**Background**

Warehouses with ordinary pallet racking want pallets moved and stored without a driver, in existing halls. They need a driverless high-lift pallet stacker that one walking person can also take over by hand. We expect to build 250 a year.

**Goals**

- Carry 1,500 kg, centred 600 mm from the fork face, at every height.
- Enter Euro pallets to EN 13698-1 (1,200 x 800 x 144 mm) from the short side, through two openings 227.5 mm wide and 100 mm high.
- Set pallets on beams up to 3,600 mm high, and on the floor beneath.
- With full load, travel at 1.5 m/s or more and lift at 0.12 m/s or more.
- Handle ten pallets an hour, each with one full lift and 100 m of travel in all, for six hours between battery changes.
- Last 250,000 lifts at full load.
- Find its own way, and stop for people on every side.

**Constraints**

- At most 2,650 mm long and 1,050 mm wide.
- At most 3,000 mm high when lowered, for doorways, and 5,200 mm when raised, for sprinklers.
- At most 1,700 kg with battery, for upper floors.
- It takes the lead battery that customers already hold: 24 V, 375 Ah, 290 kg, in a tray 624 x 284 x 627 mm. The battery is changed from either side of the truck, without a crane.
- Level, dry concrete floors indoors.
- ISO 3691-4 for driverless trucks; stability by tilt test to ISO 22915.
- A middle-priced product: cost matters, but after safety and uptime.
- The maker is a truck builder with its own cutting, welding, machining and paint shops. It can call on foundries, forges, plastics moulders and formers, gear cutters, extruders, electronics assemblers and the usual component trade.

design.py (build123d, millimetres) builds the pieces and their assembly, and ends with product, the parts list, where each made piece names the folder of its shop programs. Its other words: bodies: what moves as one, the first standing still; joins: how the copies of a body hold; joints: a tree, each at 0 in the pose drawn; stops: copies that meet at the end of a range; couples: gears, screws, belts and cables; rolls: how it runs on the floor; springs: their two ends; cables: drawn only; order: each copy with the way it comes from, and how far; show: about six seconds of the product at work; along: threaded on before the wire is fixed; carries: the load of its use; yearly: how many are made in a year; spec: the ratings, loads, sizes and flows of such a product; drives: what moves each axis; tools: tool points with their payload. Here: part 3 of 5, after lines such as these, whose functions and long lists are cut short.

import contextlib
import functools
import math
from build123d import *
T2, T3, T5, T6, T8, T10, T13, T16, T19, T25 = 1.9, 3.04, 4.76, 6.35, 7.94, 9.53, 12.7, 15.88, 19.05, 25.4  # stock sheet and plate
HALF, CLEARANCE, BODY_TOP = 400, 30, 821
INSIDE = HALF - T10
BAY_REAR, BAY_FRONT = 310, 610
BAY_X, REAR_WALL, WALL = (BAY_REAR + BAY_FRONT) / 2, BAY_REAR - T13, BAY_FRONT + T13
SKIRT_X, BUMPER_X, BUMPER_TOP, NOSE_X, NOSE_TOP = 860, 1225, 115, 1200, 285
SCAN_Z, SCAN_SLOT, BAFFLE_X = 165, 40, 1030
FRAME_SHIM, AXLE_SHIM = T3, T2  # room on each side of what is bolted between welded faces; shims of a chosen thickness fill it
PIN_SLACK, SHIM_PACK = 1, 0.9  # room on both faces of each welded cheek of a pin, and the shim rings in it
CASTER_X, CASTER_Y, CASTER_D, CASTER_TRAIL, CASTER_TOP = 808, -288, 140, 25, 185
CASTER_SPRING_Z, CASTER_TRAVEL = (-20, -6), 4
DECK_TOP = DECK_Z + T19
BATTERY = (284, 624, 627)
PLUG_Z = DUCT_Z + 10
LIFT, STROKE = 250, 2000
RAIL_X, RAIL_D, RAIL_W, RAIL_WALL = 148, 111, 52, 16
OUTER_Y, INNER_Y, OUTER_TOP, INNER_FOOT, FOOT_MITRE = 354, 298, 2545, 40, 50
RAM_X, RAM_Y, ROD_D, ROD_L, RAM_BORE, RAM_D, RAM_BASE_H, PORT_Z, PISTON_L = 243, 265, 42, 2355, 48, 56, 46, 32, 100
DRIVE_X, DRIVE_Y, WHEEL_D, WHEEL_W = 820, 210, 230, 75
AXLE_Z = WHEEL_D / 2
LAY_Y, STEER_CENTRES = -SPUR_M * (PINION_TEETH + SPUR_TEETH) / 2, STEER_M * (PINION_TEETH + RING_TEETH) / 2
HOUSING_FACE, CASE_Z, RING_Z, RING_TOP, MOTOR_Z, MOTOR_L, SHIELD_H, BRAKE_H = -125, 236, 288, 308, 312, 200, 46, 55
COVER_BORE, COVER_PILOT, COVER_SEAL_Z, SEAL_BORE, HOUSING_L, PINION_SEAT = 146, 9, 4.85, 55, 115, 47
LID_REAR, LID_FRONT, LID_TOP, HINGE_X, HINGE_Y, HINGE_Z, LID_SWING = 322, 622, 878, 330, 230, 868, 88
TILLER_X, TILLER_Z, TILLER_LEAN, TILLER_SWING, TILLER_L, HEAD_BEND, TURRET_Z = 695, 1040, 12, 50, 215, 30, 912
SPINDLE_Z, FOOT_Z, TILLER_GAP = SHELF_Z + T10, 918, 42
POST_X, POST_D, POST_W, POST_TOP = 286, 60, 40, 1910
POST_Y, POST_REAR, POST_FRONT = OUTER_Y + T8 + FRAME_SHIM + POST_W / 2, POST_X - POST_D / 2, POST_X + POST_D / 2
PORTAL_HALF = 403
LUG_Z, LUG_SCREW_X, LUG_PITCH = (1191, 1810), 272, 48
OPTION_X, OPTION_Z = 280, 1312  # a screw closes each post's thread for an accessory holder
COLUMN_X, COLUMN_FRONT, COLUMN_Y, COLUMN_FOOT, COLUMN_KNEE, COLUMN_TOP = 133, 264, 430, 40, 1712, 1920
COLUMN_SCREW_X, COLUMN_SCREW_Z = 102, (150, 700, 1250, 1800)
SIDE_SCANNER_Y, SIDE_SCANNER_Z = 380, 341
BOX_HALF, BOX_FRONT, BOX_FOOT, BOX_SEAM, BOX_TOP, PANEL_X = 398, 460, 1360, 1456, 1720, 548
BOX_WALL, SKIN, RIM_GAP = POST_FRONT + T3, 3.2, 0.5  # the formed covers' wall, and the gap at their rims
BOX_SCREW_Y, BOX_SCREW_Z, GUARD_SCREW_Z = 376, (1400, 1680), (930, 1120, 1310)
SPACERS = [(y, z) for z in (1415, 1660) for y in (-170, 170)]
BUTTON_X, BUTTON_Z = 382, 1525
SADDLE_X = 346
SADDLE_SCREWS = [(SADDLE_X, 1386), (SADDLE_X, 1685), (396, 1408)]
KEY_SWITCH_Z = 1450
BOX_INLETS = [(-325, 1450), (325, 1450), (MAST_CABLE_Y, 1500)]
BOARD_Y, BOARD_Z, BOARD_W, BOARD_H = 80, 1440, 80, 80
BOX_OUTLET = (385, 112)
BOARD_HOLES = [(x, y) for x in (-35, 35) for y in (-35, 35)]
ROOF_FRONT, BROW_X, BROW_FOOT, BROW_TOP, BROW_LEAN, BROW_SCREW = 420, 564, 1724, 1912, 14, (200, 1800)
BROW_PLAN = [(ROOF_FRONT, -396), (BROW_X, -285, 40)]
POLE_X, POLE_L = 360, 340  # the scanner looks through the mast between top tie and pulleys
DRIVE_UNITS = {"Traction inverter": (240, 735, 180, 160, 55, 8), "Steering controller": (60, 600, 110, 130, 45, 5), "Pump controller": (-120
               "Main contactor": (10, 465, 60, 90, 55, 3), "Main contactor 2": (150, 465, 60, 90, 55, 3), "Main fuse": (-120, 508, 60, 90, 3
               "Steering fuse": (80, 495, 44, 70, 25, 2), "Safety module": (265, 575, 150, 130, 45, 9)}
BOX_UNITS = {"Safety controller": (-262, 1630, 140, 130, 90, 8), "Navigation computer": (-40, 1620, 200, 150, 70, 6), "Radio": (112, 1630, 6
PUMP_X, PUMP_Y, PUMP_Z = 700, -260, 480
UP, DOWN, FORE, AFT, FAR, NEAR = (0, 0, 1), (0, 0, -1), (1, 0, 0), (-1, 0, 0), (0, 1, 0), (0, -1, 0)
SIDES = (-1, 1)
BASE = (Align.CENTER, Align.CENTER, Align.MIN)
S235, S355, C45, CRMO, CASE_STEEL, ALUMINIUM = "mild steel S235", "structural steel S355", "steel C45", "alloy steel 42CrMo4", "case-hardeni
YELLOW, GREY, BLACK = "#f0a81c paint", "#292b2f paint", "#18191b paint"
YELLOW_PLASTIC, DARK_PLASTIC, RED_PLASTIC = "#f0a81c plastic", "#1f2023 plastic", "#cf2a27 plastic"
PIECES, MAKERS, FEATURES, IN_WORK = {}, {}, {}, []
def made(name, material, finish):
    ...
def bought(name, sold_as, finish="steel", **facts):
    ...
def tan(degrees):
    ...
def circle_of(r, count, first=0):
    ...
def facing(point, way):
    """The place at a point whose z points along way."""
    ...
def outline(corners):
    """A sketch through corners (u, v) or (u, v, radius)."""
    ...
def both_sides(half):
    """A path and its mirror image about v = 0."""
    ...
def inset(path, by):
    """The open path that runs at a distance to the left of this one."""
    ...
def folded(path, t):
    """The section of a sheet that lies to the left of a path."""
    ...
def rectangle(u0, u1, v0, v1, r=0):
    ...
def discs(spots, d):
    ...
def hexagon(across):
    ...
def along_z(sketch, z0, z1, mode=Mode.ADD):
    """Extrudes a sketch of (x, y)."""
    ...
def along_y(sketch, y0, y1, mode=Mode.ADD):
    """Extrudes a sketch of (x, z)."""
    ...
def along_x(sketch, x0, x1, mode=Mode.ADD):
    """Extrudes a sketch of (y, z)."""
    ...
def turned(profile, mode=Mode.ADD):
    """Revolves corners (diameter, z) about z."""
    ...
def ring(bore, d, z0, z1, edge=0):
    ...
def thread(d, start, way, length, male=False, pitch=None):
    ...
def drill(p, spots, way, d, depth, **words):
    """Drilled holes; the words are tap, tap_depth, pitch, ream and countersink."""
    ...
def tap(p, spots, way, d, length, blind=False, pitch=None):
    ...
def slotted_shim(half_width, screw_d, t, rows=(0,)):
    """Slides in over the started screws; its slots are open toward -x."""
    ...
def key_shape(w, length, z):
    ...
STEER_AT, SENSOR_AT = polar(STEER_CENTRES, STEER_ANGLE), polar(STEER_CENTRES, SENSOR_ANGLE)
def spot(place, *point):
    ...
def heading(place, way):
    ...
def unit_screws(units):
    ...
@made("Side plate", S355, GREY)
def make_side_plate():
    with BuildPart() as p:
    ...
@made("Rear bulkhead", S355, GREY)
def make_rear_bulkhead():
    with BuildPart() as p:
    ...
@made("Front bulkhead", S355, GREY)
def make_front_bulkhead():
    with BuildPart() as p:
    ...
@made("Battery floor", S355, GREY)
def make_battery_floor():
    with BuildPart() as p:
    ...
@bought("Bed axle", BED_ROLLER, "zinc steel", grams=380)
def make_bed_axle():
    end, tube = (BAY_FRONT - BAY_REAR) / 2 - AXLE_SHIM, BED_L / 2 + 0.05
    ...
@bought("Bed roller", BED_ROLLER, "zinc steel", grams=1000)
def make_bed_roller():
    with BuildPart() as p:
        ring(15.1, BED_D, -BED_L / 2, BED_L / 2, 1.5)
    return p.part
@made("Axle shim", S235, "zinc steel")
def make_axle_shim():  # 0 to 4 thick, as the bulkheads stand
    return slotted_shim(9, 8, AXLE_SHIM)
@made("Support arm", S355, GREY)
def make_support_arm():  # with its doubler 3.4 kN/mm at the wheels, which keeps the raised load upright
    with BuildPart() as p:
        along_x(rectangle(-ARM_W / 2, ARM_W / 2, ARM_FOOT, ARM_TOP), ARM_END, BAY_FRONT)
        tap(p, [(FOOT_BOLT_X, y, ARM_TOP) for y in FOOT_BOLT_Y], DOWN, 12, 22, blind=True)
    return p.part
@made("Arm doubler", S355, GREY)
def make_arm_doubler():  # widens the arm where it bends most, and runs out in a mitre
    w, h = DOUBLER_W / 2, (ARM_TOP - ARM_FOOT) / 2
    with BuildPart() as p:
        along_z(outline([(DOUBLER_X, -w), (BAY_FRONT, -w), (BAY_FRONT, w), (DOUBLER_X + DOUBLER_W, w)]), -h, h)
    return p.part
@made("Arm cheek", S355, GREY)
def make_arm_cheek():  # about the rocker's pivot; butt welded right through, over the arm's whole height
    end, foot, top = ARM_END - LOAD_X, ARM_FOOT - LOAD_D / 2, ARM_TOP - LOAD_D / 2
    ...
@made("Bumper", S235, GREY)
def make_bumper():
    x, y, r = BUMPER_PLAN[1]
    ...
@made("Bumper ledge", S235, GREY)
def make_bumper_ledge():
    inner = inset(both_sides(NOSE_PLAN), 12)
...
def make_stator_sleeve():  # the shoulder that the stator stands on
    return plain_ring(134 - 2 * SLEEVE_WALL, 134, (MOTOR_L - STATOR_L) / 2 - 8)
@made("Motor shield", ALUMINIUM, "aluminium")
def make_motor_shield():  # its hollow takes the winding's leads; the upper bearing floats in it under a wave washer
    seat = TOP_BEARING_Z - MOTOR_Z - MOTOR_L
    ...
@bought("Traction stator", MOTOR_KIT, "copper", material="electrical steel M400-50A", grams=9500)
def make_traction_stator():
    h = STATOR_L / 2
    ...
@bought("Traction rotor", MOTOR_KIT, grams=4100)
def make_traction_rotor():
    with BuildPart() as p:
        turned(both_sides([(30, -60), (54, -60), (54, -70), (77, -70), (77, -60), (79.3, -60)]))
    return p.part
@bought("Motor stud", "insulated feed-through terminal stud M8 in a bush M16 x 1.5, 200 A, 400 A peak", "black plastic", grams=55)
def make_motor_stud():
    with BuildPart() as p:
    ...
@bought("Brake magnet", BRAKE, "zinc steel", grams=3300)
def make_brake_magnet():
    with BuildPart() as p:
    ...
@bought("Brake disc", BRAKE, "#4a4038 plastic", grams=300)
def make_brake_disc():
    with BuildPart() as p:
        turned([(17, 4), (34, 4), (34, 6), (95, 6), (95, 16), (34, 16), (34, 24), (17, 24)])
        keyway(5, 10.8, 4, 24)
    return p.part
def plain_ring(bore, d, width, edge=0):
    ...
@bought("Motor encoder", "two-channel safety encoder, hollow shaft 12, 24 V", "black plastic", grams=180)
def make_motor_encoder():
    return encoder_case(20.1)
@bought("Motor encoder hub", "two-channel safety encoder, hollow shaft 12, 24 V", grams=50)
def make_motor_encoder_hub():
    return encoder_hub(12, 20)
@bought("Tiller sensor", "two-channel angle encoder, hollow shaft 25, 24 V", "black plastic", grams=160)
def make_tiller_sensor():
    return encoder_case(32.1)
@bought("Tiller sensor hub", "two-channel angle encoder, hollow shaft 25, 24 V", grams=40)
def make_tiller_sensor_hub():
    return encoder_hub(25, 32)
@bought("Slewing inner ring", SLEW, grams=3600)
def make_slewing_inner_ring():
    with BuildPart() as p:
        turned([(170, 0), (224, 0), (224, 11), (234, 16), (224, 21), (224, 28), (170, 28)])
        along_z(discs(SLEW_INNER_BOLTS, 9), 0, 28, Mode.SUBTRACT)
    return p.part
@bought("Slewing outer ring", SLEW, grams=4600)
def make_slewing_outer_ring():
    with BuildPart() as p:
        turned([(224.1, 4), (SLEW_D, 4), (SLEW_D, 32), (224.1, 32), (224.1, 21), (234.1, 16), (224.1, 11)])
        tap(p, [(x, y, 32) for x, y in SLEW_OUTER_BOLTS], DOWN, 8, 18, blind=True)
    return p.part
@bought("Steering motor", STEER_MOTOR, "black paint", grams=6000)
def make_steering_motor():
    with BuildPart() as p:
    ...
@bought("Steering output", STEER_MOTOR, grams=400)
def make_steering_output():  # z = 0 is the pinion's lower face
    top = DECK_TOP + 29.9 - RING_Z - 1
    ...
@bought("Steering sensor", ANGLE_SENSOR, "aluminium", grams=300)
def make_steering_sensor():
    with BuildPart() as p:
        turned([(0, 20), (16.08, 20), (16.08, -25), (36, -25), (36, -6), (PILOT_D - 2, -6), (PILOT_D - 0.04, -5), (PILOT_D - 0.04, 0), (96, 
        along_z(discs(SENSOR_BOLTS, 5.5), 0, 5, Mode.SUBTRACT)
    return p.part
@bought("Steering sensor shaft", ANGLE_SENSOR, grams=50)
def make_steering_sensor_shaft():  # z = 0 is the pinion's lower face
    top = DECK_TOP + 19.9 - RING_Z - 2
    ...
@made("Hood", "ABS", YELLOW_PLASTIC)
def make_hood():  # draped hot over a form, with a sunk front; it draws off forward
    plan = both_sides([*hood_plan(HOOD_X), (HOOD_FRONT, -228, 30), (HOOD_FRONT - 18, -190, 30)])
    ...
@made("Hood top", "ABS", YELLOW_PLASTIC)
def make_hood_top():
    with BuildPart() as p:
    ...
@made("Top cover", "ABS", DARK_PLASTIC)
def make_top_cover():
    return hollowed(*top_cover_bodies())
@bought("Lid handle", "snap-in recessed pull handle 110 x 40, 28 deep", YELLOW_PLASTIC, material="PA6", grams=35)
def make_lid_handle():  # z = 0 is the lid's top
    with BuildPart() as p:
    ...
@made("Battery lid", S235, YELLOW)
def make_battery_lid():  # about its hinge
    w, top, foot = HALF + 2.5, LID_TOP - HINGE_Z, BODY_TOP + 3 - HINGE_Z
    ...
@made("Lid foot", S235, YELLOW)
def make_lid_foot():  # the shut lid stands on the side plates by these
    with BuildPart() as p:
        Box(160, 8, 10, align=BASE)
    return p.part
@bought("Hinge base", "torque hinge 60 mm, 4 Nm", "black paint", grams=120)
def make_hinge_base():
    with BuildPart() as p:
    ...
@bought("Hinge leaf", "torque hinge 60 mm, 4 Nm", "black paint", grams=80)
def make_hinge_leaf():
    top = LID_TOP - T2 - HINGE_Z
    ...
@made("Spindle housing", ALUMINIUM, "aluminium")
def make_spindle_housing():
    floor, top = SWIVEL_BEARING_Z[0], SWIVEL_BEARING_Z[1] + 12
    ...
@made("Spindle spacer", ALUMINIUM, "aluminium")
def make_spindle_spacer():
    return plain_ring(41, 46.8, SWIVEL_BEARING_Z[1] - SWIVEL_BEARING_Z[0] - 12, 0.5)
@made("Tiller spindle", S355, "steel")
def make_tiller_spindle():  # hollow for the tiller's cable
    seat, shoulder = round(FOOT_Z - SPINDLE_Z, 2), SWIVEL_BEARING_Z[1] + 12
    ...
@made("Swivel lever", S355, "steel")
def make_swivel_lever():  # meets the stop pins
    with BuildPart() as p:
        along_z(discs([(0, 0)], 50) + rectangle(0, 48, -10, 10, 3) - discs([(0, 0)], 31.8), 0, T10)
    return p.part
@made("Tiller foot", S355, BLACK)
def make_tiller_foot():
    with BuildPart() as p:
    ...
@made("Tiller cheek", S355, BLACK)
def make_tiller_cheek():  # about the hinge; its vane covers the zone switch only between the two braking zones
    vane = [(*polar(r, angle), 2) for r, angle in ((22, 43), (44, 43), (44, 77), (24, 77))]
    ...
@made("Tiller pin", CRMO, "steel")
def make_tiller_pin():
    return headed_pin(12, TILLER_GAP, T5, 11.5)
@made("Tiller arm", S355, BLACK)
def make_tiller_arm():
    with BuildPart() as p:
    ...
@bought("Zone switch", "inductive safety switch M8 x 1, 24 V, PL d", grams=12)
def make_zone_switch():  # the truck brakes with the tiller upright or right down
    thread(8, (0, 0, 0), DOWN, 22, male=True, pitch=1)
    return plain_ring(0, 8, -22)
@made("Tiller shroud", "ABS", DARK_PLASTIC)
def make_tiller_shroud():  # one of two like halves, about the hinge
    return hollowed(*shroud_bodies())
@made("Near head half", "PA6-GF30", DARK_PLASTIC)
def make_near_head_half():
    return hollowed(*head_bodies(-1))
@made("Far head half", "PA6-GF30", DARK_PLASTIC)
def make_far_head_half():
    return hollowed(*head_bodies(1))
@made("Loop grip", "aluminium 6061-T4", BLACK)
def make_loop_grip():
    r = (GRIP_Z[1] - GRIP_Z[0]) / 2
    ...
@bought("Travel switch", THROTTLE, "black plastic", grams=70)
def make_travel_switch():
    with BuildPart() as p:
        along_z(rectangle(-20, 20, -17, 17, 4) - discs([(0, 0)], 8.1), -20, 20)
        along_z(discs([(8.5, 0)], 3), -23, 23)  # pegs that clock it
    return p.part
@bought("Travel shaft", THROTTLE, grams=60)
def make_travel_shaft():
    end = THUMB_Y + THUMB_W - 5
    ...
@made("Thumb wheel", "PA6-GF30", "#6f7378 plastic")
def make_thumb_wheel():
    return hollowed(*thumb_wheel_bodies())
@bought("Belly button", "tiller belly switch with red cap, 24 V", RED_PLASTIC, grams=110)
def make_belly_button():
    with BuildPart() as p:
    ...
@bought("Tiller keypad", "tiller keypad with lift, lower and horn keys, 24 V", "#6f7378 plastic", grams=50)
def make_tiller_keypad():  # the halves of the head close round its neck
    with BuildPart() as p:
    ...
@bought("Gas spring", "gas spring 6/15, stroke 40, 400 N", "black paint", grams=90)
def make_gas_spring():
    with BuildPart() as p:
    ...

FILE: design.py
# ---------------------------------------------------------------- portal

def portal_post(side):
    x, y = POST_D / 2, POST_W / 2
    with BuildPart() as p:
        along_z(rectangle(-x, x, -y, y, 6) - rectangle(3 - x, x - 3, 3 - y, y - 3, 3), BODY_TOP, POST_TOP)
        drill(p, [(LUG_SCREW_X - POST_X, -y, z + s * LUG_PITCH / 2) for z in LUG_Z for s in SIDES], FAR, 14, POST_W)
        drill(p, [(x, side * (BOX_SCREW_Y - POST_Y), z) for z in (*GUARD_SCREW_Z, *BOX_SCREW_Z)], AFT, 9, 4)  # rivet nuts M6
        drill(p, [(OPTION_X - POST_X, side * y, OPTION_Z)], (0, -side, 0), 7, 4)  # rivet nut M5
    return p.part


@made("Near post", S235, GREY)
def make_near_post():
    return portal_post(-1)


@made("Far post", S235, GREY)
def make_far_post():
    return portal_post(1)


@made("Post sleeve", S235, GREY)
def make_post_sleeve():  # keeps the screw from crushing the post
    return plain_ring(9, 14, POST_W)


@made("Portal shim", S235, "zinc steel")
def make_portal_shim():  # 0 to 6 thick, as posts and lugs stand
    return slotted_shim(16, 8, FRAME_SHIM, [s * LUG_PITCH / 2 for s in SIDES])


@made("Portal roof", S355, GREY)
def make_portal_roof():
    y, z = BROW_SCREW
    with BuildPart() as p:
        along_y(folded([(ROOF_FRONT, BROW_FOOT), (ROOF_FRONT, POST_TOP + T5, 2 * T5 + 1), (POST_REAR, POST_TOP + T5)], T5), -PORTAL_HALF, PORTAL_HALF)
        along_z(rectangle(200, POST_FRONT - 6, -350, 350, 15) + discs([(POLE_X, 0)], 40), POST_TOP, POST_TOP + T5, Mode.SUBTRACT)
        along_x(discs([(-y, z), (y, z)], 6.6) + discs([(0, z)], 40), ROOF_FRONT - T5, ROOF_FRONT, Mode.SUBTRACT)
        tap(p, [(ROOF_FRONT, 90, z + h) for h in (-33, 33)], AFT, 5, T5)
    return p.part


@made("Scanner pole", S235, GREY)
def make_scanner_pole():
    return plain_ring(54, 60, POLE_L)


@made("Scanner plate", S235, GREY)
def make_scanner_plate():
    with BuildPart() as p:
        along_z(discs([(0, 0)], 120) - discs([(0, 0)], 30) - discs(circle_of(47, 3), 6.6), 0, T5)
    return p.part


def column(side):
    r, lip = 2 * T2 + 0.2, COLUMN_SCREW_X - 9
    back = [(COLUMN_X, COLUMN_Y, r), (COLUMN_X, OUTER_Y + T2, r - T2), (lip, OUTER_Y + T2)]
    with BuildPart() as p:
        along_z(folded([(COLUMN_FRONT, PORTAL_HALF + 5), (COLUMN_FRONT, COLUMN_Y, r), *back], T2), COLUMN_FOOT, COLUMN_KNEE)
        along_z(folded([(424, PORTAL_HALF + 5), (365, COLUMN_Y, r), *back], T2), COLUMN_KNEE, COLUMN_TOP)
        along_y(rectangle(COLUMN_FRONT - 8, COLUMN_FRONT + 8, COLUMN_KNEE - 4, COLUMN_KNEE, 1.5), HALF, COLUMN_Y, Mode.SUBTRACT)  # bend relief
        along_y(discs([(COLUMN_SCREW_X, z) for z in COLUMN_SCREW_Z], 7), OUTER_Y, OUTER_Y + T2, Mode.SUBTRACT)
        along_x(discs([(SIDE_SCANNER_Y, SIDE_SCANNER_Z + z) for z in (-35, 35)], 5.5) + discs([(SIDE_SCANNER_Y + 10, SIDE_SCANNER_Z)], 20), COLUMN_X, COLUMN_X + T2, Mode.SUBTRACT)
        if side < 0:
            mirror(about=Plane.XZ, mode=Mode.REPLACE)
    return p.part


@made("Near column", S235, YELLOW)
def make_near_column():
    return column(-1)


@made("Far column", S235, YELLOW)
def make_far_column():
    return column(1)


@made("Mast guard", "PET", "clear")
def make_mast_guard():  # PET for polycarbonate, which the laser chars
    with BuildPart() as p:
        along_x(rectangle(-394, 394, LID_TOP + 8, BOX_FOOT - 4, 10), 0, 4)
        along_x(discs([(s * BOX_SCREW_Y, z) for s in SIDES for z in GUARD_SCREW_Z], 7), 0, 4, Mode.SUBTRACT)
    return p.part


@made("Control box", S235, GREY)
def make_control_box():
    deep, r, gap = BOX_FRONT - POST_FRONT, 2 * T3, 2 * T3 + 2
    with BuildPart() as p:
        along_z(folded([(deep, BOX_HALF), (0, BOX_HALF, r), (0, -BOX_HALF, r), (deep, -BOX_HALF)], T3), BOX_FOOT + gap, BOX_TOP - gap)
        along_y(folded([(deep, BOX_TOP), (0, BOX_TOP, r), (0, BOX_FOOT, r), (deep, BOX_FOOT)], T3), gap - BOX_HALF, BOX_HALF - gap)
        for z in (BOX_FOOT, BOX_TOP - T3):  # floor and roof reach out to the sides
            along_z(rectangle(gap + 2, deep, T3 + 0.5 - BOX_HALF, BOX_HALF - T3 - 0.5), z, z + T3)
        for y in (-BOX_HALF, BOX_HALF - T3):
            along_y(rectangle(gap + 2, deep, BOX_FOOT, BOX_TOP), y, y + T3)
        along_y(discs([(BUTTON_X - POST_FRONT, BUTTON_Z)], 22.3), -HALF, HALF, Mode.SUBTRACT)  # IEC 60947-5-1
        along_y(discs([(x - POST_FRONT, z) for x, z in SADDLE_SCREWS], 5.5), -HALF, HALF, Mode.SUBTRACT)
        along_x(discs([*SPACERS, *[(s * BOX_SCREW_Y, z) for s in SIDES for z in BOX_SCREW_Z]], 6.6) + discs(BOX_INLETS, 40), 0, T3, Mode.SUBTRACT)
        along_z(discs([(BOX_OUTLET[0] - POST_FRONT, BOX_OUTLET[1])], 40), BOX_TOP - T3, BOX_TOP, Mode.SUBTRACT)
        along_z(discs([(SADDLE_X - POST_FRONT, 0)], 5.5), BOX_FOOT, BOX_FOOT + T3, Mode.SUBTRACT)
        along_y(discs([(BUTTON_X - POST_FRONT, KEY_SWITCH_Z)], 22.3), 0, HALF, Mode.SUBTRACT)
        drill(p, [(T3, y, z) for y, z in unit_screws(BOX_UNITS)], AFT, 7, T3)  # rivet nuts M5
        tap(p, [(T3, BOARD_Y + y, BOARD_Z + z) for y, z in BOARD_HOLES], AFT, 3, T3)
    return p.part


@bought("Harness saddle", "cable tie saddle with a brass insert M5", "black plastic", grams=3)
def make_harness_saddle():  # inside the box, on the screws in its sides and floor
    with BuildPart() as p:
        along_z(rectangle(-12, 12, -6, 6, 3), 0, 7)
        for s in SIDES:
            along_y(rectangle(s * 7.5 - 2, s * 7.5 + 2, 2.5, 4.5), -6, 6, Mode.SUBTRACT)
        tap(p, [(0, 0, 0)], UP, 5, 7)
    return p.part


def formed_body(plan, z0, z1, edge, under):
    """A cover that is drawn along +x with 3 degrees of draft, so far under its outer face; it runs on past its rim."""
    (x0, y0), (x1, y1) = plan[0], plan[1][:2]
    rise = 200 * tan(3)
    with BuildPart() as p:
        along_z(outline(inset(both_sides([(x0 - 20, y0 - 20 * (y1 - y0) / (x1 - x0)), *plan[1:]]), under)), z0 - 20, z1 + 20)
        along_y(outline([(x0 - 200, z0 + under - rise), (x0 + 200, z0 + under + rise), (x0 + 200, z1 - under - rise), (x0 - 200, z1 - under + rise)]), -500, 500, Mode.INTERSECT)
        ends = p.faces().sort_by(Axis.Z)
        fillet([e for f in (ends[0], ends[-1]) for e in f.edges().sort_by(Axis.X)[1:]], edge - under)
    return p.part


def control_front_body(under):
    return formed_body([(BOX_FRONT, -BOX_HALF), (532, 4 - BOX_HALF, 20), (PANEL_X, -240, 300)], BOX_FOOT, BOX_TOP, 12, under)


BROW_FACE = Pos(BROW_X, 0, BROW_SCREW[1]) * Rot(0, BROW_LEAN, 0)


def signal_head_body(under):
    (x0, y0), (x1, y1, r) = BROW_PLAN
    flank, rise = (y1 - y0) / (x1 - x0), 200 * tan(3)
    with BuildPart() as p:
        along_z(outline(inset(both_sides([(x0 - 20, y0 - 20 * flank), (x1 + 60, y1 + 60 * flank)]), under)), BROW_FOOT - 20, BROW_TOP + 20)
        split(bisect_by=Plane(BROW_FACE * Plane.YZ.location).offset(-under), keep=Keep.BOTTOM)
        fillet([e for e in p.faces().sort_by(Axis.X)[-1].edges() if abs(e.center().Y) > 1], r - under)
        along_y(outline([(x0 - 200, BROW_FOOT + under - rise), (x0 + 200, BROW_FOOT + under + rise), (x0 + 200, BROW_TOP - under - rise), (x0 - 200, BROW_TOP - under + rise)]), -500, 500, Mode.INTERSECT)
        ends = p.faces().sort_by(Axis.Z)
        fillet([e for f in (ends[0], ends[-1]) for e in f.edges().sort_by(Axis.X)[1:]], 24 - under)
    return p.part


def control_front(z0, z1):
    with BuildPart() as p:
        add(control_front_body(0))
        add(control_front_body(SKIN), mode=Mode.SUBTRACT)
        along_z(rectangle(BOX_FRONT + RIM_GAP, 600, -500, 500), z0, z1, Mode.INTERSECT)
        drill(p, [(PANEL_X, y, z) for y, z in SPACERS if z0 < z < z1], AFT, 7, 4)
        if z0 < BOX_FOOT:
            drill(p, [(PANEL_X, -60, SPACERS[0][1])], AFT, 22, 4)
    return p.part


@made("Control cover", "ABS", YELLOW_PLASTIC)
def make_control_cover():
    return control_front(BOX_SEAM + 1, BOX_TOP + 10)


@made("Console", "ABS", DARK_PLASTIC)
def make_console():
    return control_front(BOX_FOOT - 10, BOX_SEAM - 1)


LAMP_SEATS = [facing((ROOF_FRONT + 0.3 * (BROW_X - ROOF_FRONT), -s * (0.7 * BROW_PLAN[0][1] + 0.3 * BROW_PLAN[1][1]), 1858), (BROW_PLAN[1][1] - BROW_PLAN[0][1], s * (BROW_X - ROOF_FRONT), 0)) for s in SIDES]


@made("Signal head", "ABS", DARK_PLASTIC)
def make_signal_head():
    with BuildPart() as p:
        add(signal_head_body(0))
        add(signal_head_body(SKIN), mode=Mode.SUBTRACT)
        split(bisect_by=Plane.YZ.offset(ROOF_FRONT + RIM_GAP))
        drill(p, [spot(seat, SKIN, 0, 0) for seat in BROW_SEATS], heading(BROW_FACE, AFT), 7, 4)
        for seat in LAMP_SEATS:
            drill(p, [seat.position], heading(seat, DOWN), 22.5, 4)
    return p.part


@made("Cover spacer", ALUMINIUM, "aluminium")
def make_cover_spacer():
    length = PANEL_X - SKIN - BOX_WALL
    with BuildPart() as p:
        Cylinder(8, length, align=BASE)
        tap(p, [(0, 0, 0)], UP, 6, 14, blind=True)
        tap(p, [(0, 0, length)], DOWN, 6, 14, blind=True)
    return p.part


HEAD_SPACER_L = BROW_X - SKIN / math.cos(math.radians(BROW_LEAN)) - ROOF_FRONT
BROW_SEATS = [Pos(ROOF_FRONT + HEAD_SPACER_L, s * BROW_SCREW[0], BROW_SCREW[1]) * Rot(0, BROW_LEAN, 0) for s in SIDES]


@made("Head spacer", ALUMINIUM, "aluminium")
def make_head_spacer():
    lean = heading(BROW_FACE, AFT)
    with BuildPart() as p:
        along_x(discs([(0, 0)], 20), 0, HEAD_SPACER_L + 10)
        split(bisect_by=Plane((HEAD_SPACER_L, 0, 0), z_dir=lean))
        tap(p, [(0, 0, 0)], FORE, 6, 14, blind=True)
        tap(p, [(HEAD_SPACER_L, 0, 0)], lean, 6, 12, blind=True)
    return p.part


@made("Interface board", "FR4", "green plastic")
def make_interface_board():  # lamp and horn drivers
    with BuildPart() as p:
        along_z(rectangle(-BOARD_W / 2, BOARD_W / 2, -BOARD_H / 2, BOARD_H / 2) - discs(BOARD_HOLES, 3.2), 0, 1.6)
    return p.part


# ---------------------------------------------------------------- bought electrics

def terminal_row(w, count):
    return [((k - (count - 1) / 2) * w / (count + 0.4), 0) for k in range(count)]


def module(w, h, depth, terminals):
    """A cased unit on a base plate with two screw holes; its keyed sockets and studs face +z."""
    with BuildPart() as p:
        along_z(rectangle(2 - w / 2, w / 2 - 2, 15 - h / 2, h / 2 - 15, 6), 5, depth)
        chamfer(p.edges().group_by(Axis.Z)[-1], 2)
        along_z(rectangle(-w / 2, w / 2, -h / 2, h / 2, 5) - discs([(0, s * (h / 2 - 7)) for s in SIDES], 5.5), 0, 5)
        if terminals:
            along_z(discs(terminal_row(w, terminals), 14), depth, depth + 8)
    return p.part


@bought("Traction inverter", "AC traction inverter 24 V 350 A with precharge and two-channel safe torque off, CAN", "aluminium", grams=2800)
def make_traction_inverter():
    return module(*DRIVE_UNITS["Traction inverter"][2:])


@bought("Steering controller", "steering controller 24 V 50 A, CAN", "aluminium", grams=700)
def make_steering_controller():
    return module(*DRIVE_UNITS["Steering controller"][2:])


@bought("Pump controller", "pump controller 24 V 250 A with valve output and two-channel safe torque off, CAN", "aluminium", grams=1400)
def make_pump_controller():
    return module(*DRIVE_UNITS["Pump controller"][2:])


@bought("Main contactor", "line contactor 24 V 400 A with mirror contact", "black plastic", grams=900)
def make_main_contactor():
    return module(*DRIVE_UNITS["Main contactor"][2:])


@bought("Main fuse", "fuse holder with 300 A main fuse and 10 A control fuse", "black plastic", grams=180)
def make_main_fuse():
    return module(*DRIVE_UNITS["Main fuse"][2:])


@bought("Steering fuse", "fuse holder with 40 A fuse", "black plastic", grams=60)
def make_steering_fuse():
    return module(*DRIVE_UNITS["Steering fuse"][2:])


@bought("Safety module", "safe input and output module with speed monitor, 24 V 4 W, PL e, outputs 2 A", "#e8c81e plastic", grams=550)
def make_safety_module():
    return module(*DRIVE_UNITS["Safety module"][2:])


@bought("Safety controller", "safety controller 24 V 6 W, PL e", "#e8c81e plastic", grams=700)
def make_safety_controller():
    return module(*BOX_UNITS["Safety controller"][2:])


@bought("Navigation computer", "vehicle navigation computer 24 V 15 W", "aluminium", grams=1800)
def make_navigation_computer():
    return module(*BOX_UNITS["Navigation computer"][2:])


@bought("Radio", "WLAN client 24 V 4 W", "#3d5a78 plastic", grams=300)
def make_radio():
    return module(*BOX_UNITS["Radio"][2:])


@bought("Converter", "DC/DC converter 24 V to 24 V, 8 A", "aluminium", grams=600)
def make_converter():
    return module(*BOX_UNITS["Converter"][2:])


@bought("Horn", "warning sounder 24 V 3 W", "black plastic", grams=150)
def make_horn():
    return module(54, 80, 35, 1)


@bought("Height encoder", "two-channel draw-wire encoder 3 m, 24 V CAN", "aluminium", grams=800)
def make_height_encoder():
    return module(60, 100, 75, 1)


@bought("Pallet switch", "pallet contact switch pad 24 V", "black plastic", grams=400)
def make_pallet_switch():
    return module(160, 100, 16, 0)


CONNECTOR = "battery connector DIN 43589, 320 A, socket and plug with handle"


@bought("Battery socket", CONNECTOR, "#55585c plastic", grams=550)
def make_battery_socket():
    with BuildPart() as p:
        add(module(110, 64, 60, 0))
        along_x(rectangle(-12, 12, 20, 54), -53, -18, Mode.SUBTRACT)
    return p.part


@bought("Battery plug", CONNECTOR, "#55585c plastic", grams=550)
def make_battery_plug():  # leaves with the battery, and takes the charger's lead
    with BuildPart() as p:
        along_x(rectangle(-12, 12, 20, 54), -53, -20)
        along_x(rectangle(-17, 17, 16, 62, 4), -115, -53)
        along_z(rectangle(-115, -55, 0, 56, 8) - rectangle(-107, -63, 0, 48, 4), 33, 45)  # handle
    return p.part


CELLS = [(x, (k - 2.5) * 101 * (1 if x > 0 else -1)) for x in (-68, 68) for k in range(6)]


@bought("Battery", "lead traction battery 24 V 375 Ah, 12 cells in a steel tray", "#2c2e31 paint", grams=290000)
def make_battery():
    w, length, h = BATTERY
    with BuildPart() as p:
        Box(w, length, h, align=BASE)
        along_z(rectangle(4 - w / 2, w / 2 - 4, 4 - length / 2, length / 2 - 4), h - 50, h, Mode.SUBTRACT)
        with Locations(*[(x, y, h - 50) for x, y in CELLS]):
            Box(132, 97, 15, align=BASE)
        along_z(discs([(1.5 * x, y) for x, y in CELLS], 32), h - 35, h - 20)  # filler caps
        along_z(discs([(x / 2, y + s * 25) for x, y in CELLS for s in SIDES], 22), h - 35, h - 20)  # poles
        with Locations(*[(x, (k - 2) * 101, h - 20) for x in (-34, 34) for k in range(5)]):
            Box(20, 72, 6, align=BASE)  # links
        along_z(rectangle(-44, 44, -288, -268), h - 20, h - 14)
        along_y(discs([(0, h - 24)], 25), -length, length, Mode.SUBTRACT)
    return p.part


@bought("Front scanner", "safety laser scanner 270 degrees, 24 V 6 W, PL d", "#e8c81e plastic", grams=700)
def make_front_scanner():
    with BuildPart() as p:
        along_z(rectangle(-52, 52, -51, 51, 14), 0, 62)
        along_x(discs([(0, 50)], 14), -62, -52)
        tap(p, [(0, y, 0) for y in (-35, 35)], UP, 5, 10, blind=True)
    return p.part


@bought("Front scanner window", "safety laser scanner 270 degrees, 24 V 6 W, PL d", "black plastic", grams=500)
def make_front_scanner_window():
    with BuildPart() as p:
        along_z(rectangle(-52, 52, -51, 51, 14), -30, 0)
        turned([(0, 0), (72, 0), (92, 48), (96, 48), (96, 60, 4), (0, 60)])
    return p.part


@bought("Side scanner", "compact safety laser scanner 24 V 4 W, PL d", "#ecd24a plastic", grams=600)
def make_side_scanner():  # hangs head down, its back on x = 0
    with BuildPart() as p:
        along_z(outline([(0, -45), (0, 45), (-66, 45, 14), (-66, -45, 14)]), -53, 53)
        chamfer(p.edges().group_by(Axis.Z)[-1], 4)
        tap(p, [(0, y, z) for y in (-30, 30) for z in (-35, 35)], AFT, 5, 12, blind=True)
    return p.part


@bought("Side scanner window", "compact safety laser scanner 24 V 4 W, PL d", "black plastic", grams=150)
def make_side_scanner_window():
    with BuildPart() as p:
        turned([(0, 0), (44, 0), (54, -56), (56, -56), (56, -68, 3), (0, -68)])
    return p.part


NAVIGATOR = "navigation laser scanner 360 degrees with head motor, 24 V 12 W"


@bought("Navigation base", NAVIGATOR, DARK_PLASTIC, grams=1200)
def make_navigation_base():
    with BuildPart() as p:
        turned([(0, 0), (116, 0), (122, 70), (146, 70), (146, 82, 3), (108, 90), (30.1, 90), (30.1, 60), (0, 60)])
        tap(p, [(x, y, 0) for x, y in circle_of(47, 3)], UP, 6, 10, blind=True)
    return p.part


@bought("Navigation head", NAVIGATOR, DARK_PLASTIC, grams=400)
def make_navigation_head():
    with BuildPart() as p:
        turned([(0, 60.05), (30, 60.05), (30, 91), (104, 91), (92, 185, 14), (0, 185)])
        along_x(discs([(0, 145)], 44), 40, 60, Mode.SUBTRACT)  # window
    return p.part


PANEL = "operator panel with display and keys, 24 V 5 W"


@bought("Operator panel", PANEL, "black plastic", grams=700)
def make_operator_panel():
    with BuildPart() as p:
        along_z(outline([(-200, -28, 14), (200, -28, 14), (205, 76, 30), (0, 90, 900), (-205, 76, 30)]), 0, 14)
        chamfer(p.edges().group_by(Axis.Z)[-1], 3)
        along_z(rectangle(-130, 130, 2, 66, 4), 12, 14, Mode.SUBTRACT)
        along_z(discs([(s * 165, z) for s in SIDES for z in (26, 54)], 18), 14, 17)  # start, reset and mode keys
        along_z(discs([(y, 0) for y, z in SPACERS[:2]], 12), 4, 14, Mode.SUBTRACT)
        along_z(discs([(y, 0) for y, z in SPACERS[:2]], 6.6), 0, 4, Mode.SUBTRACT)
    return p.part


@bought("Panel screen", PANEL, "#aeb6bd plastic", grams=100)
def make_panel_screen():
    with BuildPart() as p:
        along_z(rectangle(-130, 130, 2, 66, 4), 12, 14)
    return p.part


@bought("Stop button", "emergency stop button 22 mm with guard collar, two contacts", RED_PLASTIC, grams=90)
def make_stop_button():
    with BuildPart() as p:
        turned([(0, -40), (19, -40), (19, -14), (22, -14), (22, 0), (76, 0), (72, 14), (64, 14), (62, 4), (26, 4), (26, 16), (44, 16), (44, 28, 8), (0, 28)])
        thread(22, (0, 0, 0), DOWN, 14, male=True, pitch=1)
    return p.part


@bought("Key switch", "key switch 22 mm, 24 V 10 A", "black plastic", grams=70)
def make_key_switch():
    with BuildPart() as p:
        turned([(0, -40), (19, -40), (19, -14), (22, -14), (22, 0), (30, 0), (28, 12), (0, 12)])
        along_z(rectangle(-1, 1, -5, 5), 4, 12, Mode.SUBTRACT)
        thread(22, (0, 0, 0), DOWN, 14, male=True, pitch=1)
    return p.part


@bought("Signal lamp", "LED dome lamp 22 mm, 24 V 2 W", "white plastic", grams=60)
def make_signal_lamp():
    with BuildPart() as p:
        turned([(0, -22), (16, -22), (16, -14), (22, -14), (22, 0), (48, 0), (48, 18, 14), (0, 18)])
        thread(22, (0, 0, 0), DOWN, 14, male=True, pitch=1)
    return p.part

# ---------------------------------------------------------------- standard parts

CAP_HEADS = {3: (5.5, 2.5), 5: (8.5, 4), 6: (10, 5), 8: (13, 6), 10: (16, 8), 12: (18, 10), 16: (24, 14)}
BUTTON_HEADS = {5: (9.5, 3), 6: (10.5, 4), 8: (14, 5), 10: (17.5, 6), 12: (21, 8)}


def screw(d, length, head, top, key):
    with BuildPart() as p:
        turned([(0, -length), (d - 1, -length), (d, 0.5 - length), *head, (0, top)])
        along_z(hexagon(key), top - 0.4 * d, top, Mode.SUBTRACT)
    return p.part


def cap_screw(d, length):
    across, key = CAP_HEADS[d]
    return screw(d, length, [(d, 0), (across, 0), (across, 0.9 * d), (across - 0.2 * d, d)], d, key)


def button_screw(d, length):
    across, key = BUTTON_HEADS[d]
    return screw(d, length, [(d, 0), (across, 0), (across, 0.08 * d), (0.8 * across, 0.36 * d, 0.5 * d), (0.8 * d, 0.55 * d)], 0.55 * d, key)


def sunk_screw(d, length):
    return screw(d, length, [(d, -0.62 * d), (2.24 * d, 0)], 0, BUTTON_HEADS[d][1])


def nut(d, across, height):
    with BuildPart() as p:
        along_z(hexagon(across) - discs([(0, 0)], d), 0, height)
    return p.part


def inner_ring(bore, d, width):
    return plain_ring(bore, bore + 0.32 * (d - bore), width)


def outer_ring(bore, d, width, gap=0.6):
    return plain_ring(bore + 0.32 * (d - bore) + gap, d, width, 0.3)


def lip_seal(bore, d, width):
    with BuildPart() as p:
        turned([(bore + 3, 0), (d, 0), (d, width), (d - 2.4, width), (d - 2.4, 2), (bore + 4.4, 2), (bore + 2.4, width - 1), (bore, width - 1), (bore, width - 2)])
    return p.part


def o_ring(bore, cord):
    with BuildPart() as p:
        Torus((bore + cord) / 2, cord / 2)
    return p.part


def circlip(groove, d, t):
    with BuildPart() as p:
        along_z(discs([(0, 0)], d) - discs([(0, 0)], groove) - rectangle(0, d, -d / 20, d / 20), 0, t)
    return p.part


def key(w, h, length):
    with BuildPart() as p:
        along_x(key_shape(w, length, 0), 0, h)
    return p.part


def rivet_nut(d, hole, length):
    """Flush, with a knurled shank; drawn without the bulb that setting raises behind the wall"""
    with BuildPart() as p:
        turned([(d + 0.6, 0), (hole + 0.04, 0), (hole + 0.04, -4), (hole - 0.1, -5), (hole - 0.1, -length), (d, -length), (d, -5), (d + 0.6, -5)])
        thread(d, (0, 0, -5), DOWN, length - 5)
    return p.part


@bought("Rivet nut M5", "blind rivet nut M5, knurled, for 3 mm walls", "zinc steel", grams=2)
def make_rivet_nut_m5():
    return rivet_nut(5, 7, 13)


@bought("Rivet nut M6", "blind rivet nut M6, knurled, for 3 mm walls", "zinc steel", grams=3)
def make_rivet_nut_m6():
    return rivet_nut(6, 9, 14)


@bought("Shaft nut", "self-locking thin nut ISO 10511 M16 x 1.5", "zinc steel", grams=22)
def make_shaft_nut():
    thread(16, (0, 0, 0), UP, 10, pitch=1.5)
    return nut(16, 24, 10)


@bought("Stop pin", "hardened dowel pin ISO 8734 12 x 50", material="bearing steel 100Cr6", grams=44)
def make_stop_pin():
    return plain_ring(0, 12, 50, 0.6)


@bought("Panel nut", "panel ring nut M22 x 1", "black plastic", grams=4)
def make_panel_nut():
    thread(22, (0, 0, 0), UP, 6, pitch=1)
    return nut(22, 27, 6)


@bought("Oil plug", "screw plug DIN 908 M10 x 1", "brass", grams=8)
def make_oil_plug():
    thread(10, (0, 0, 0), DOWN, 8, male=True, pitch=1)
    return screw(10, 8, [(10, 0), (14, 0), (14, 3)], 3, 5)


@bought("Level plug", "taper screw plug DIN 906 M10 x 1", "brass", grams=4)
def make_level_plug():
    thread(10, (0, 0, 0), DOWN, 8, male=True, pitch=1)
    return screw(10, 8, [(10, 0)], 0, 5)


@bought("Breather", "gearbox breather valve M10 x 1", "brass", grams=12)
def make_breather():
    with BuildPart() as p:
        turned([(4, -8), (10, -8), (10, 0), (11, 0), (11, 12), (4, 12)])
        along_z(hexagon(13) - discs([(0, 0)], 4), 0, 5)
        thread(10, (0, 0, 0), DOWN, 8, male=True, pitch=1)
    return p.part


@bought("Fitted screw", "shoulder screw ISO 7379 20 x 25, M16", "blackened steel", grams=150)
def make_fitted_screw():
    thread(16, (0, 0, -25), DOWN, 22, male=True)
    return screw(16, 47, [(16, -25), (19.98, -25), (19.98, 0), (30, 0), (30, 13), (28, 14)], 14, 10)


@bought("Roller washer", "heavy washer DIN 6340 17 x 45 x 6", "blackened steel", grams=64)
def make_roller_washer():
    return plain_ring(17, 45, 6, 0.5)


@bought("Board pillar", "hexagon pillar M3 x 10, male and female", "brass", grams=2)
def make_board_pillar():
    with BuildPart() as p:
        along_z(hexagon(5.5), 0, 10)
        ring(0, 3, -5, 0)
        thread(3, (0, 0, 0), DOWN, 5, male=True)
        tap(p, [(0, 0, 10)], DOWN, 3, 6, blind=True)
    return p.part


def grommet(t, hole=40):
    with BuildPart() as p:
        turned([(hole + d, z) for d, z in ((-5, -2), (5, -2), (5, 0), (0, 0), (0, t), (5, t), (5, t + 2), (-5, t + 2))])
    return p.part


@bought("Grommet", "rubber grommet for a 40 mm hole in 3 mm sheet", "black rubber", material="rubber", grams=8)
def make_grommet():
    return grommet(T3)


@bought("Roof grommet", "rubber grommet for a 40 mm hole in 5 mm sheet", "black rubber", material="rubber", grams=9)
def make_roof_grommet():
    return grommet(T5)


@bought("Wall grommet", "rubber grommet for a 25 mm hole in 13 mm plate", "black rubber", material="rubber", grams=6)
def make_wall_grommet():
    return grommet(T13, 25)


@bought("Power grommet", "rubber grommet for a 40 mm hole in 13 mm plate", "black rubber", material="rubber", grams=11)
def make_power_grommet():
    return grommet(T13)


@bought("Cover screw", "button head screw M6 x 12 with captive washer 18", "zinc steel", grams=6)
def make_cover_screw():
    thread(6, (0, 0, 0), DOWN, 12, male=True)
    return screw(6, 12, [(6, 0), (18, 0), (18, 1.2), (10.5, 1.2), (8.4, 3.4, 3), (4.8, 4.5)], 4.5, 4)


@bought("Guard screw", "wafer head screw M6 x 16 with captive washer 18", "zinc steel", grams=7)
def make_guard_screw():
    thread(6, (0, 0, 0), DOWN, 16, male=True)
    return screw(6, 16, [(6, 0), (18, 0), (18, 1.2), (15, 1.2), (15, 3), (13, 3.8)], 3.8, 4)


@bought("Button screw M5x8", "ISO7380 M5x8", "zinc steel")
def make_button_screw_m5x8():
    return button_screw(5, 8)


@bought("Button screw M5x10", "ISO7380 M5x10", "zinc steel")
def make_button_screw_m5x10():
    return button_screw(5, 10)


@bought("Button screw M5x12", "ISO7380 M5x12", "zinc steel")
def make_button_screw_m5x12():
    return button_screw(5, 12)


@bought("Button screw M5x16", "ISO7380 M5x16", "zinc steel")
def make_button_screw_m5x16():
    return button_screw(5, 16)


@bought("Button screw M6x12", "ISO7380 M6x12", "zinc steel")
def make_button_screw_m6x12():
    return button_screw(6, 12)


@bought("Button screw M6x16", "ISO7380 M6x16", "zinc steel")
def make_button_screw_m6x16():
    return button_screw(6, 16)


@bought("Button screw M8x20", "ISO7380 M8x20", "zinc steel")
def make_button_screw_m8x20():
    return button_screw(8, 20)


@bought("Button screw M8x55", "ISO7380 M8x55", "zinc steel")
def make_button_screw_m8x55():
    return button_screw(8, 55)


@bought("Button screw M10x25", "ISO7380 M10x25", "blackened steel")
def make_button_screw_m10x25():
    return button_screw(10, 25)


@bought("Button screw M10x30", "ISO7380 M10x30", "zinc steel")
def make_button_screw_m10x30():
    return button_screw(10, 30)


@bought("Cap screw M3x6", "ISO4762 M3x6", "zinc steel")
def make_cap_screw_m3x6():
    return cap_screw(3, 6)


@bought("Cap screw M5x12", "ISO4762 M5x12", "zinc steel")
def make_cap_screw_m5x12():
    return cap_screw(5, 12)


@bought("Cap screw M6x16", "ISO4762 M6x16", "zinc steel")
def make_cap_screw_m6x16():
    return cap_screw(6, 16)


@bought("Cap screw M6x65", "ISO4762 M6x65", "zinc steel")
def make_cap_screw_m6x65():
    return cap_screw(6, 65)


@bought("Cap screw M8x20", "ISO4762 M8x20", "zinc steel")
def make_cap_screw_m8x20():
    return cap_screw(8, 20)


@bought("Cap screw M8x25", "ISO4762 M8x25", "zinc steel")
def make_cap_screw_m8x25():
    return cap_screw(8, 25)


@bought("Cap screw M8x30", "ISO4762 M8x30", "zinc steel")
def make_cap_screw_m8x30():
    return cap_screw(8, 30)


@bought("Cap screw M8x40", "ISO4762 M8x40", "zinc steel")
def make_cap_screw_m8x40():
    return cap_screw(8, 40)


@bought("Cap screw M10x25", "ISO4762 M10x25", "zinc steel")
def make_cap_screw_m10x25():
    return cap_screw(10, 25)


@bought("Cap screw M10x30", "ISO4762 M10x30", "zinc steel")
def make_cap_screw_m10x30():
    return cap_screw(10, 30)


@bought("Cap screw M12x35", "ISO4762 M12x35", "zinc steel")
def make_cap_screw_m12x35():
    return cap_screw(12, 35)


@bought("Cap screw M12x45", "ISO4762 M12x45", "zinc steel")
def make_cap_screw_m12x45():
    return cap_screw(12, 45)


@bought("Cap screw M16x50", "ISO4762 M16x50", "zinc steel")
def make_cap_screw_m16x50():
    return cap_screw(16, 50)


@bought("Sunk screw M5x16", "ISO10642 M5x16", "zinc steel")
def make_sunk_screw_m5x16():
    return sunk_screw(5, 16)


@bought("Sunk screw M8x35", "ISO10642 M8x35", "zinc steel")
def make_sunk_screw_m8x35():
    return sunk_screw(8, 35)


@bought("Sunk screw M8x45", "ISO10642 M8x45", "zinc steel")
def make_sunk_screw_m8x45():
    return sunk_screw(8, 45)


@bought("Sunk screw M10x30", "ISO10642 M10x30", "zinc steel")
def make_sunk_screw_m10x30():
    return sunk_screw(10, 30)


@bought("Sunk screw M16x40", "countersunk socket screw M16 x 40, class 10.9", "blackened steel", grams=75)
def make_sunk_screw_m16x40():
    thread(16, (0, 0, -8.8), DOWN, 31.2, male=True)
    return screw(16, 40, [(16, -8.8), (33.6, 0)], 0, 10)


@bought("Set screw M8x10", "ISO4026 M8x10")
def make_set_screw_m8x10():
    return screw(8, 10, [(8, 0)], 0, 4)


@bought("Set screw M4x6", "ISO4026 M4x6")
def make_set_screw_m4x6():
    return screw(4, 6, [(4, 0)], 0, 2)


@bought("Tapping screw", "TAPPING 4.2x16")
def make_tapping_screw():
    return screw(4.2, 16, [(4.2, 0), (8, 0), (8, 2), (5.2, 3.5)], 3.5, 3)


@bought("Tie rod", "ROD M6x270")
def make_tie_rod():
    return plain_ring(0, 6, -270)


@bought("Nut M6", "ISO4032 M6")
def make_nut_m6():
    return nut(6, 10, 5.2)


@bought("Nut M16", "ISO4032 M16")
def make_nut_m16():
    return nut(16, 24, 14.8)


@bought("Dowel 6x40", "ISO2338 6x40")
def make_dowel_6x40():
    return plain_ring(0, 6, 40, 0.6)


@bought("Dowel 6x50", "ISO2338 6x50")
def make_dowel_6x50():
    return plain_ring(0, 6, 50, 0.6)


@bought("Dowel 8x20", "ISO2338 8x20")
def make_dowel_8x20():
    return plain_ring(0, 8, 20, 0.8)


@bought("Dowel 8x120", "ISO2338 8x120")
def make_dowel_8x120():
    return plain_ring(0, 8, 120, 0.8)


@bought("Dowel 12x40", "ISO2338 12x40")
def make_dowel_12x40():
    return plain_ring(0, 12, 40, 1.2)


@bought("Bearing 6005 inner", "BEARING 6005")
def make_bearing_6005_inner():
    return inner_ring(25, 47, 12)


@bought("Bearing 6005 outer", "BEARING 6005")
def make_bearing_6005_outer():
    return outer_ring(25, 47, 12)


@bought("Bearing 6204 inner", "BEARING 6204")
def make_bearing_6204_inner():
    with BuildPart() as p:
        turned([(20, 0), (28.6, 0), (28.6, 5.5), (27.4, 5.5), (27.4, 8.5), (28.6, 8.5), (28.6, 14), (20, 14)])
    return p.part


@bought("Bearing 6204 outer", "BEARING 6204")
def make_bearing_6204_outer():
    with BuildPart() as p:
        ring(29.2, 47, 0, 14, 0.3)
        ring(27.5, 30, 5.55, 8.45)
    return p.part


@bought("Bearing 6205 inner", "BEARING 6205")
def make_bearing_6205_inner():
    return inner_ring(25, 52, 15)


@bought("Bearing 6205 outer", "BEARING 6205")
def make_bearing_6205_outer():
    return outer_ring(25, 52, 15)


@bought("Pulley bearing inner", "sealed deep-groove ball bearing 6305, 25 x 62 x 17", grams=70)
def make_pulley_bearing_inner():
    return inner_ring(25, 62, 17)


@bought("Pulley bearing outer", "sealed deep-groove ball bearing 6305, 25 x 62 x 17", grams=160)
def make_pulley_bearing_outer():
    return outer_ring(25, 62, 17, 0.1)


@bought("Wheel bearing inner", "matched taper roller bearing pair 32007 DB with spacers, 35 x 62 x 44", grams=200)
def make_wheel_bearing_inner():
    return inner_ring(35, 62, 44)


@bought("Wheel bearing outer", "matched taper roller bearing pair 32007 DB with spacers, 35 x 62 x 44", grams=320)
def make_wheel_bearing_outer():
    return outer_ring(35, 62, 44, 0.1)


@bought("Pinion bearing inner", "matched taper roller bearing pair 30204 DB with spacers, 20 x 47 x 48", grams=130)
def make_pinion_bearing_inner():
    return inner_ring(20, 47, 48)


@bought("Pinion bearing outer", "matched taper roller bearing pair 30204 DB with spacers, 20 x 47 x 48", grams=220)
def make_pinion_bearing_outer():
    return outer_ring(20, 47, 48, 0.1)


@bought("Wheel seal", "radial shaft seal DIN 3760 40 x 55 x 7 NBR", "black rubber", material="rubber NBR", grams=15)
def make_wheel_seal():
    return lip_seal(39.6, SEAL_BORE, 7)


@bought("Motor seal", "radial shaft seal DIN 3760 25 x 40 x 7 NBR", "black rubber", material="rubber NBR", grams=8)
def make_motor_seal():
    return lip_seal(24.6, 40, 7)


@bought("Rod seal", "polyurethane rod U-seal 42 x 50 x 6, 400 bar", "#2f6fb3 rubber", material="TPU", grams=4)
def make_rod_seal():  # its lips face the oil
    with BuildPart() as p:
        turned([(ROD_D + d, z) for d, z in ((-0.7, 0), (2, 0), (4, 2.5), (6, 0), (8.7, 0), (8, 6), (0, 6))])
    return p.part


@bought("Wiper", "rod wiper 42 x 50 x 5 NBR", "black rubber", material="rubber NBR", grams=4)
def make_wiper():
    return lip_seal(ROD_D - 0.1, ROD_D + 8, 5)


@bought("Cover seal", "ORING 142x2.5", "black rubber", material="rubber NBR")
def make_cover_seal():
    return o_ring(142, 2.5)


@bought("Gland seal", "ORING 50x2.5", "black rubber", material="rubber NBR")
def make_gland_seal():
    return o_ring(50, 2.5)


@bought("Bore circlip 47", "circlip DIN 472 47", "blackened steel", material="spring steel")
def make_bore_circlip_47():
    return circlip(42, 49.5, 1.75)


@bought("Circlip 12", "circlip DIN 471 12", "blackened steel", material="spring steel")
def make_circlip_12():
    return circlip(11.5, 17, 1)


@bought("Circlip 16", "circlip DIN 471 16", "blackened steel", material="spring steel")
def make_circlip_16():
    return circlip(15.2, 22, 1)


@bought("Circlip 20", "circlip DIN 471 20", "blackened steel", material="spring steel")
def make_circlip_20():
    return circlip(19, 26, 1.2)


@bought("Circlip 25", "circlip DIN 471 25", "blackened steel", material="spring steel")
def make_circlip_25():
    return circlip(23.9, 31, 1.2)


@bought("Key 5x5", "parallel key DIN 6885 A 5 x 5 x 16", grams=3)
def make_key_5x5():
    return key(5.02, 5, 16)


@bought("Key 8x7", "parallel key DIN 6885 A 8 x 7 x 36", grams=15)
def make_key_8x7():
    return key(8.02, 7, 36)


@bought("Shim ring", "shim ring DIN 988 20 x 28 x 1.5", grams=3)
def make_shim_ring():
    return plain_ring(20.1, 28, 1.5)


@bought("Shim pack 12", "shim rings DIN 988 12 x 18, picked to leave 0.1 to 0.3 of end play", grams=1)
def make_shim_pack_12():
    return plain_ring(12.1, 18, SHIM_PACK)


@bought("Shim pack 20", "shim rings DIN 988 20 x 28, picked to leave 0.2 to 0.4 of end play", grams=2)
def make_shim_pack_20():
    return plain_ring(20.1, 28, SHIM_PACK)


@bought("Shim pack 25", "shim rings DIN 988 25 x 35, picked to leave 0.2 to 0.4 of end play", grams=3)
def make_shim_pack_25():
    return plain_ring(25.1, 35, SHIM_PACK)


@bought("Crown shim", "shim ring DIN 988 35 x 45 x 1", grams=5)
def make_crown_shim():
    return plain_ring(35.1, 45, 1)


@bought("Wave washer", "wave washer for a bearing of 47, 3.5 high when free, 150 N at 2", "blackened steel", material="spring steel", flexible=True, grams=2)
def make_wave_washer():
    with BuildPart() as p:
        along_y(folded([(-24, -0.1), (-19, -0.1), (-4, 1.6), (4, 1.6), (19, -0.1), (24, -0.1)], 0.5), -24, 24)
        along_z(discs([(0, 0)], 46.5) - discs([(0, 0)], 40.5), -1, 3, Mode.INTERSECT)
    return p.part


@bought("Rocker bush", "wrapped plain bush 20 x 23 x 8", "bronze", grams=6)
def make_rocker_bush():
    return plain_ring(20.02, 23.03, 8, 0.4)


@bought("Tiller bush", "wrapped plain bush 12 x 14 x 6", "bronze", grams=2)
def make_tiller_bush():
    return plain_ring(12.02, 14.03, 6, 0.3)


# ---------------------------------------------------------------- where each copy sits, in the order of assembly

# Screws in drive unit, mast and tiller, the zone switch and the pistons go in with threadlocker, which isn't drawn
PLACES, BODIES, JOINS, BENCH = {}, {"frame": []}, [], [[]]
JOINTS, COUPLES, STOPS = [], [], []
HERE = Location()
ACROSS = Rot(-90, 0, 0)  # turns a piece's z to +y


def copies(name, places, on="frame"):
    """Enters copies of a piece, on one body or each on its own, and gives their names."""
    places = places if isinstance(places, list) else [places]
    names = []
    for place, body in zip(places, on if isinstance(on, list) else [on] * len(places)):
        PLACES.setdefault(name, []).append(place)
        names.append(f"{name}-{len(PLACES[name])}")
        BODIES.setdefault(body, []).append(names[-1])
    return names


def put(names, way=UP, **how):
    BENCH[-1].append({"put": names, **(how or ({"from": list(Vector(way))} if any("put" in step for step in BENCH[-1]) else {}))})
    return names


def join(kind, names, *others):
    JOINS.extend([a, b, kind] for a in names for group in others for b in group)


def fit(name, places, way=UP, on="frame", **joins):
    """One step: copies come in from a side, and are joined to those named (weld=, press=, ...)."""
    names = put(copies(name, places, on), way)
    for kind, others in joins.items():
        join(kind, names, others)
    return names


def screws(name, spots, way, on="frame", at=HERE):
    """Screws whose heads look toward way; spots and way are given in the frame at."""
    return fit(name, [at * facing(p, way) for p in spots], heading(at, way), on)


def bearing(name, place, way, inner_on, outer_on, shaft=(), seat=()):
    inner, outer = copies(f"{name} inner", place, inner_on), copies(f"{name} outer", place, outer_on)
    put(inner + outer, way)
    join("press", inner, shaft)
    join("press", outer, seat)
    return inner, outer


def shim_pack(d, at, side, reach, on="frame"):
    """Shim rings on a pin along the z of at, from that reach outward on one side."""
    return screws(f"Shim pack {d}", [(0, 0, side * reach)], (0, 0, side), on, at)


def pinned(name, d, at, gap, t, on="frame", **how):
    """A headed pin that goes in along the z of at, with shim rings under its head and under its circlip."""
    reach = half_grip(gap, t)
    with group(f"{name.lower()} {len(PLACES.get(name, ())) + 1}", heading(at, DOWN), **how):
        pin = fit(name, at * Pos(0, 0, PIN_SLACK - SHIM_PACK - reach), on=on)
        shim_pack(d, at, 1, PIN_SLACK - SHIM_PACK - reach, on)
    shim_pack(d, at, 1, reach - PIN_SLACK, on)
    fit(f"Circlip {d}", at * Pos(0, 0, reach + PIN_SLACK - SHIM_PACK + 0.05), heading(at, UP), on, snap=pin)


@contextlib.contextmanager
def group(name, way=UP, **how):
    """What is built aside, and then comes in as one."""
    BENCH.append([])
    yield
    steps = BENCH.pop()
    BENCH[-1].append({"group": name, "steps": steps})
    put([f"@{name}"], way, **how)

@functools.cache
def box_corners(name):
    box = MAKERS[name]().bounding_box(optimal=False)
    return [(x, y, z) for x in (box.min.X, box.max.X) for y in (box.min.Y, box.max.Y) for z in (box.min.Z, box.max.Z)]


def set_travel(steps):
    """Gives each step its travel: out of what stands there, and for a small piece no more than its own length and a hand's room."""
    there, groups = [], {}
    for step in steps:
        if "group" in step:
            groups["@" + step["group"]] = set_travel(step["steps"])
            continue
        coming = []
        for copy in step["put"]:
            name, _, number = copy.rpartition("-")
            coming += groups[copy] if copy in groups else [spot(PLACES[name][int(number) - 1], *c) for c in box_corners(name)]
        if "from" in step:
            own, others = ([c.dot(Vector(step["from"])) for c in corners] for corners in (coming, there))
            step["travel"] = max(math.ceil(max(others) - min(own)), 0) + 10
            if step["put"][0][0] != "@" and math.dist(box_corners(name)[0], box_corners(name)[-1]) < 80:
                step["travel"] = math.ceil(math.dist(box_corners(name)[0], box_corners(name)[-1])) + 10
        there += coming
    return there


def hinge(name, on, moves, at, axis, **more):
    JOINTS.append({"name": name, "type": "hinge", "on": on, "moves": moves, "at": list(Vector(at)), "axis": list(Vector(axis)), **more})


def hand(side):
    return "near" if side < 0 else "far"


DRIVE = Pos(DRIVE_X, DRIVE_Y, 0)
AXLE = DRIVE * Pos(0, 0, AXLE_Z) * ACROSS
LAYSHAFT = DRIVE * Pos(0, LAY_Y, 0) * Rot(0, 0, 90)
MAST, CARRIAGE = Pos(0, 0, LIFT / 2), Pos(0, 0, LIFT)
SPINDLE, PIVOT = Pos(TILLER_X, 0, SPINDLE_Z), Pos(TILLER_X, 0, TILLER_Z)
ARM = PIVOT * Rot(0, TILLER_LEAN, 0)
HEAD = ARM * Pos(0, 0, TILLER_L) * Rot(0, HEAD_BEND, 0)
PUMP = Pos(PUMP_X, PUMP_Y, PUMP_Z)
SCANNER = Pos(BUMPER_X - T10 - 85, 0, SCAN_Z - 116)
NAVIGATION = Pos(POLE_X, 0, POST_TOP + POLE_L + 2 * T5)
ON_WALL = Plane.YZ.location
BOARD = Pos(BOX_WALL + 10, BOARD_Y, BOARD_Z) * ON_WALL
DOORS = [Pos(BAY_X, s * INSIDE, 0) * Rot(0, 0, 90 + 90 * s) for s in SIDES]
CASTER_AT = Pos(CASTER_X, CASTER_Y, CASTER_TOP)
SOCKET = Pos(BAY_FRONT, 0, PLUG_Z) * Rot(0, 0, 180) * ON_WALL
LIFT_RANGE = [-LIFT / 2, STROKE - LIFT / 2]

JOINTS += [{"name": "mast lift", "type": "slide", "on": "frame", "moves": "inner mast", "at": [RAIL_X, 0, 1200], "axis": UP, "range": LIFT_RANGE},
           {"name": "fork lift", "type": "slide", "on": "inner mast", "moves": "carriage", "at": [RAIL_X, 0, 550], "axis": UP, "range": LIFT_RANGE},
           {"name": "caster spring", "type": "slide", "on": "frame", "moves": "caster race", "at": [CASTER_X, CASTER_Y, CASTER_TOP - 27], "axis": UP, "range": [0, CASTER_TRAVEL]}]
hinge("steering", "frame", "drive unit", spot(DRIVE, 0, 0, RING_TOP + 16), UP, range=[-90, 90])
hinge("traction", "drive unit", "drive wheel", AXLE.position, FAR)
hinge("layshaft", "drive unit", "layshaft", spot(LAYSHAFT, 0, 0, 216), UP)
hinge("traction rotor", "drive unit", "rotor", spot(DRIVE, 0, 0, MOTOR_Z), UP)
hinge("steering pinion", "frame", "steering pinion", spot(DRIVE, *STEER_AT, DECK_TOP), UP)
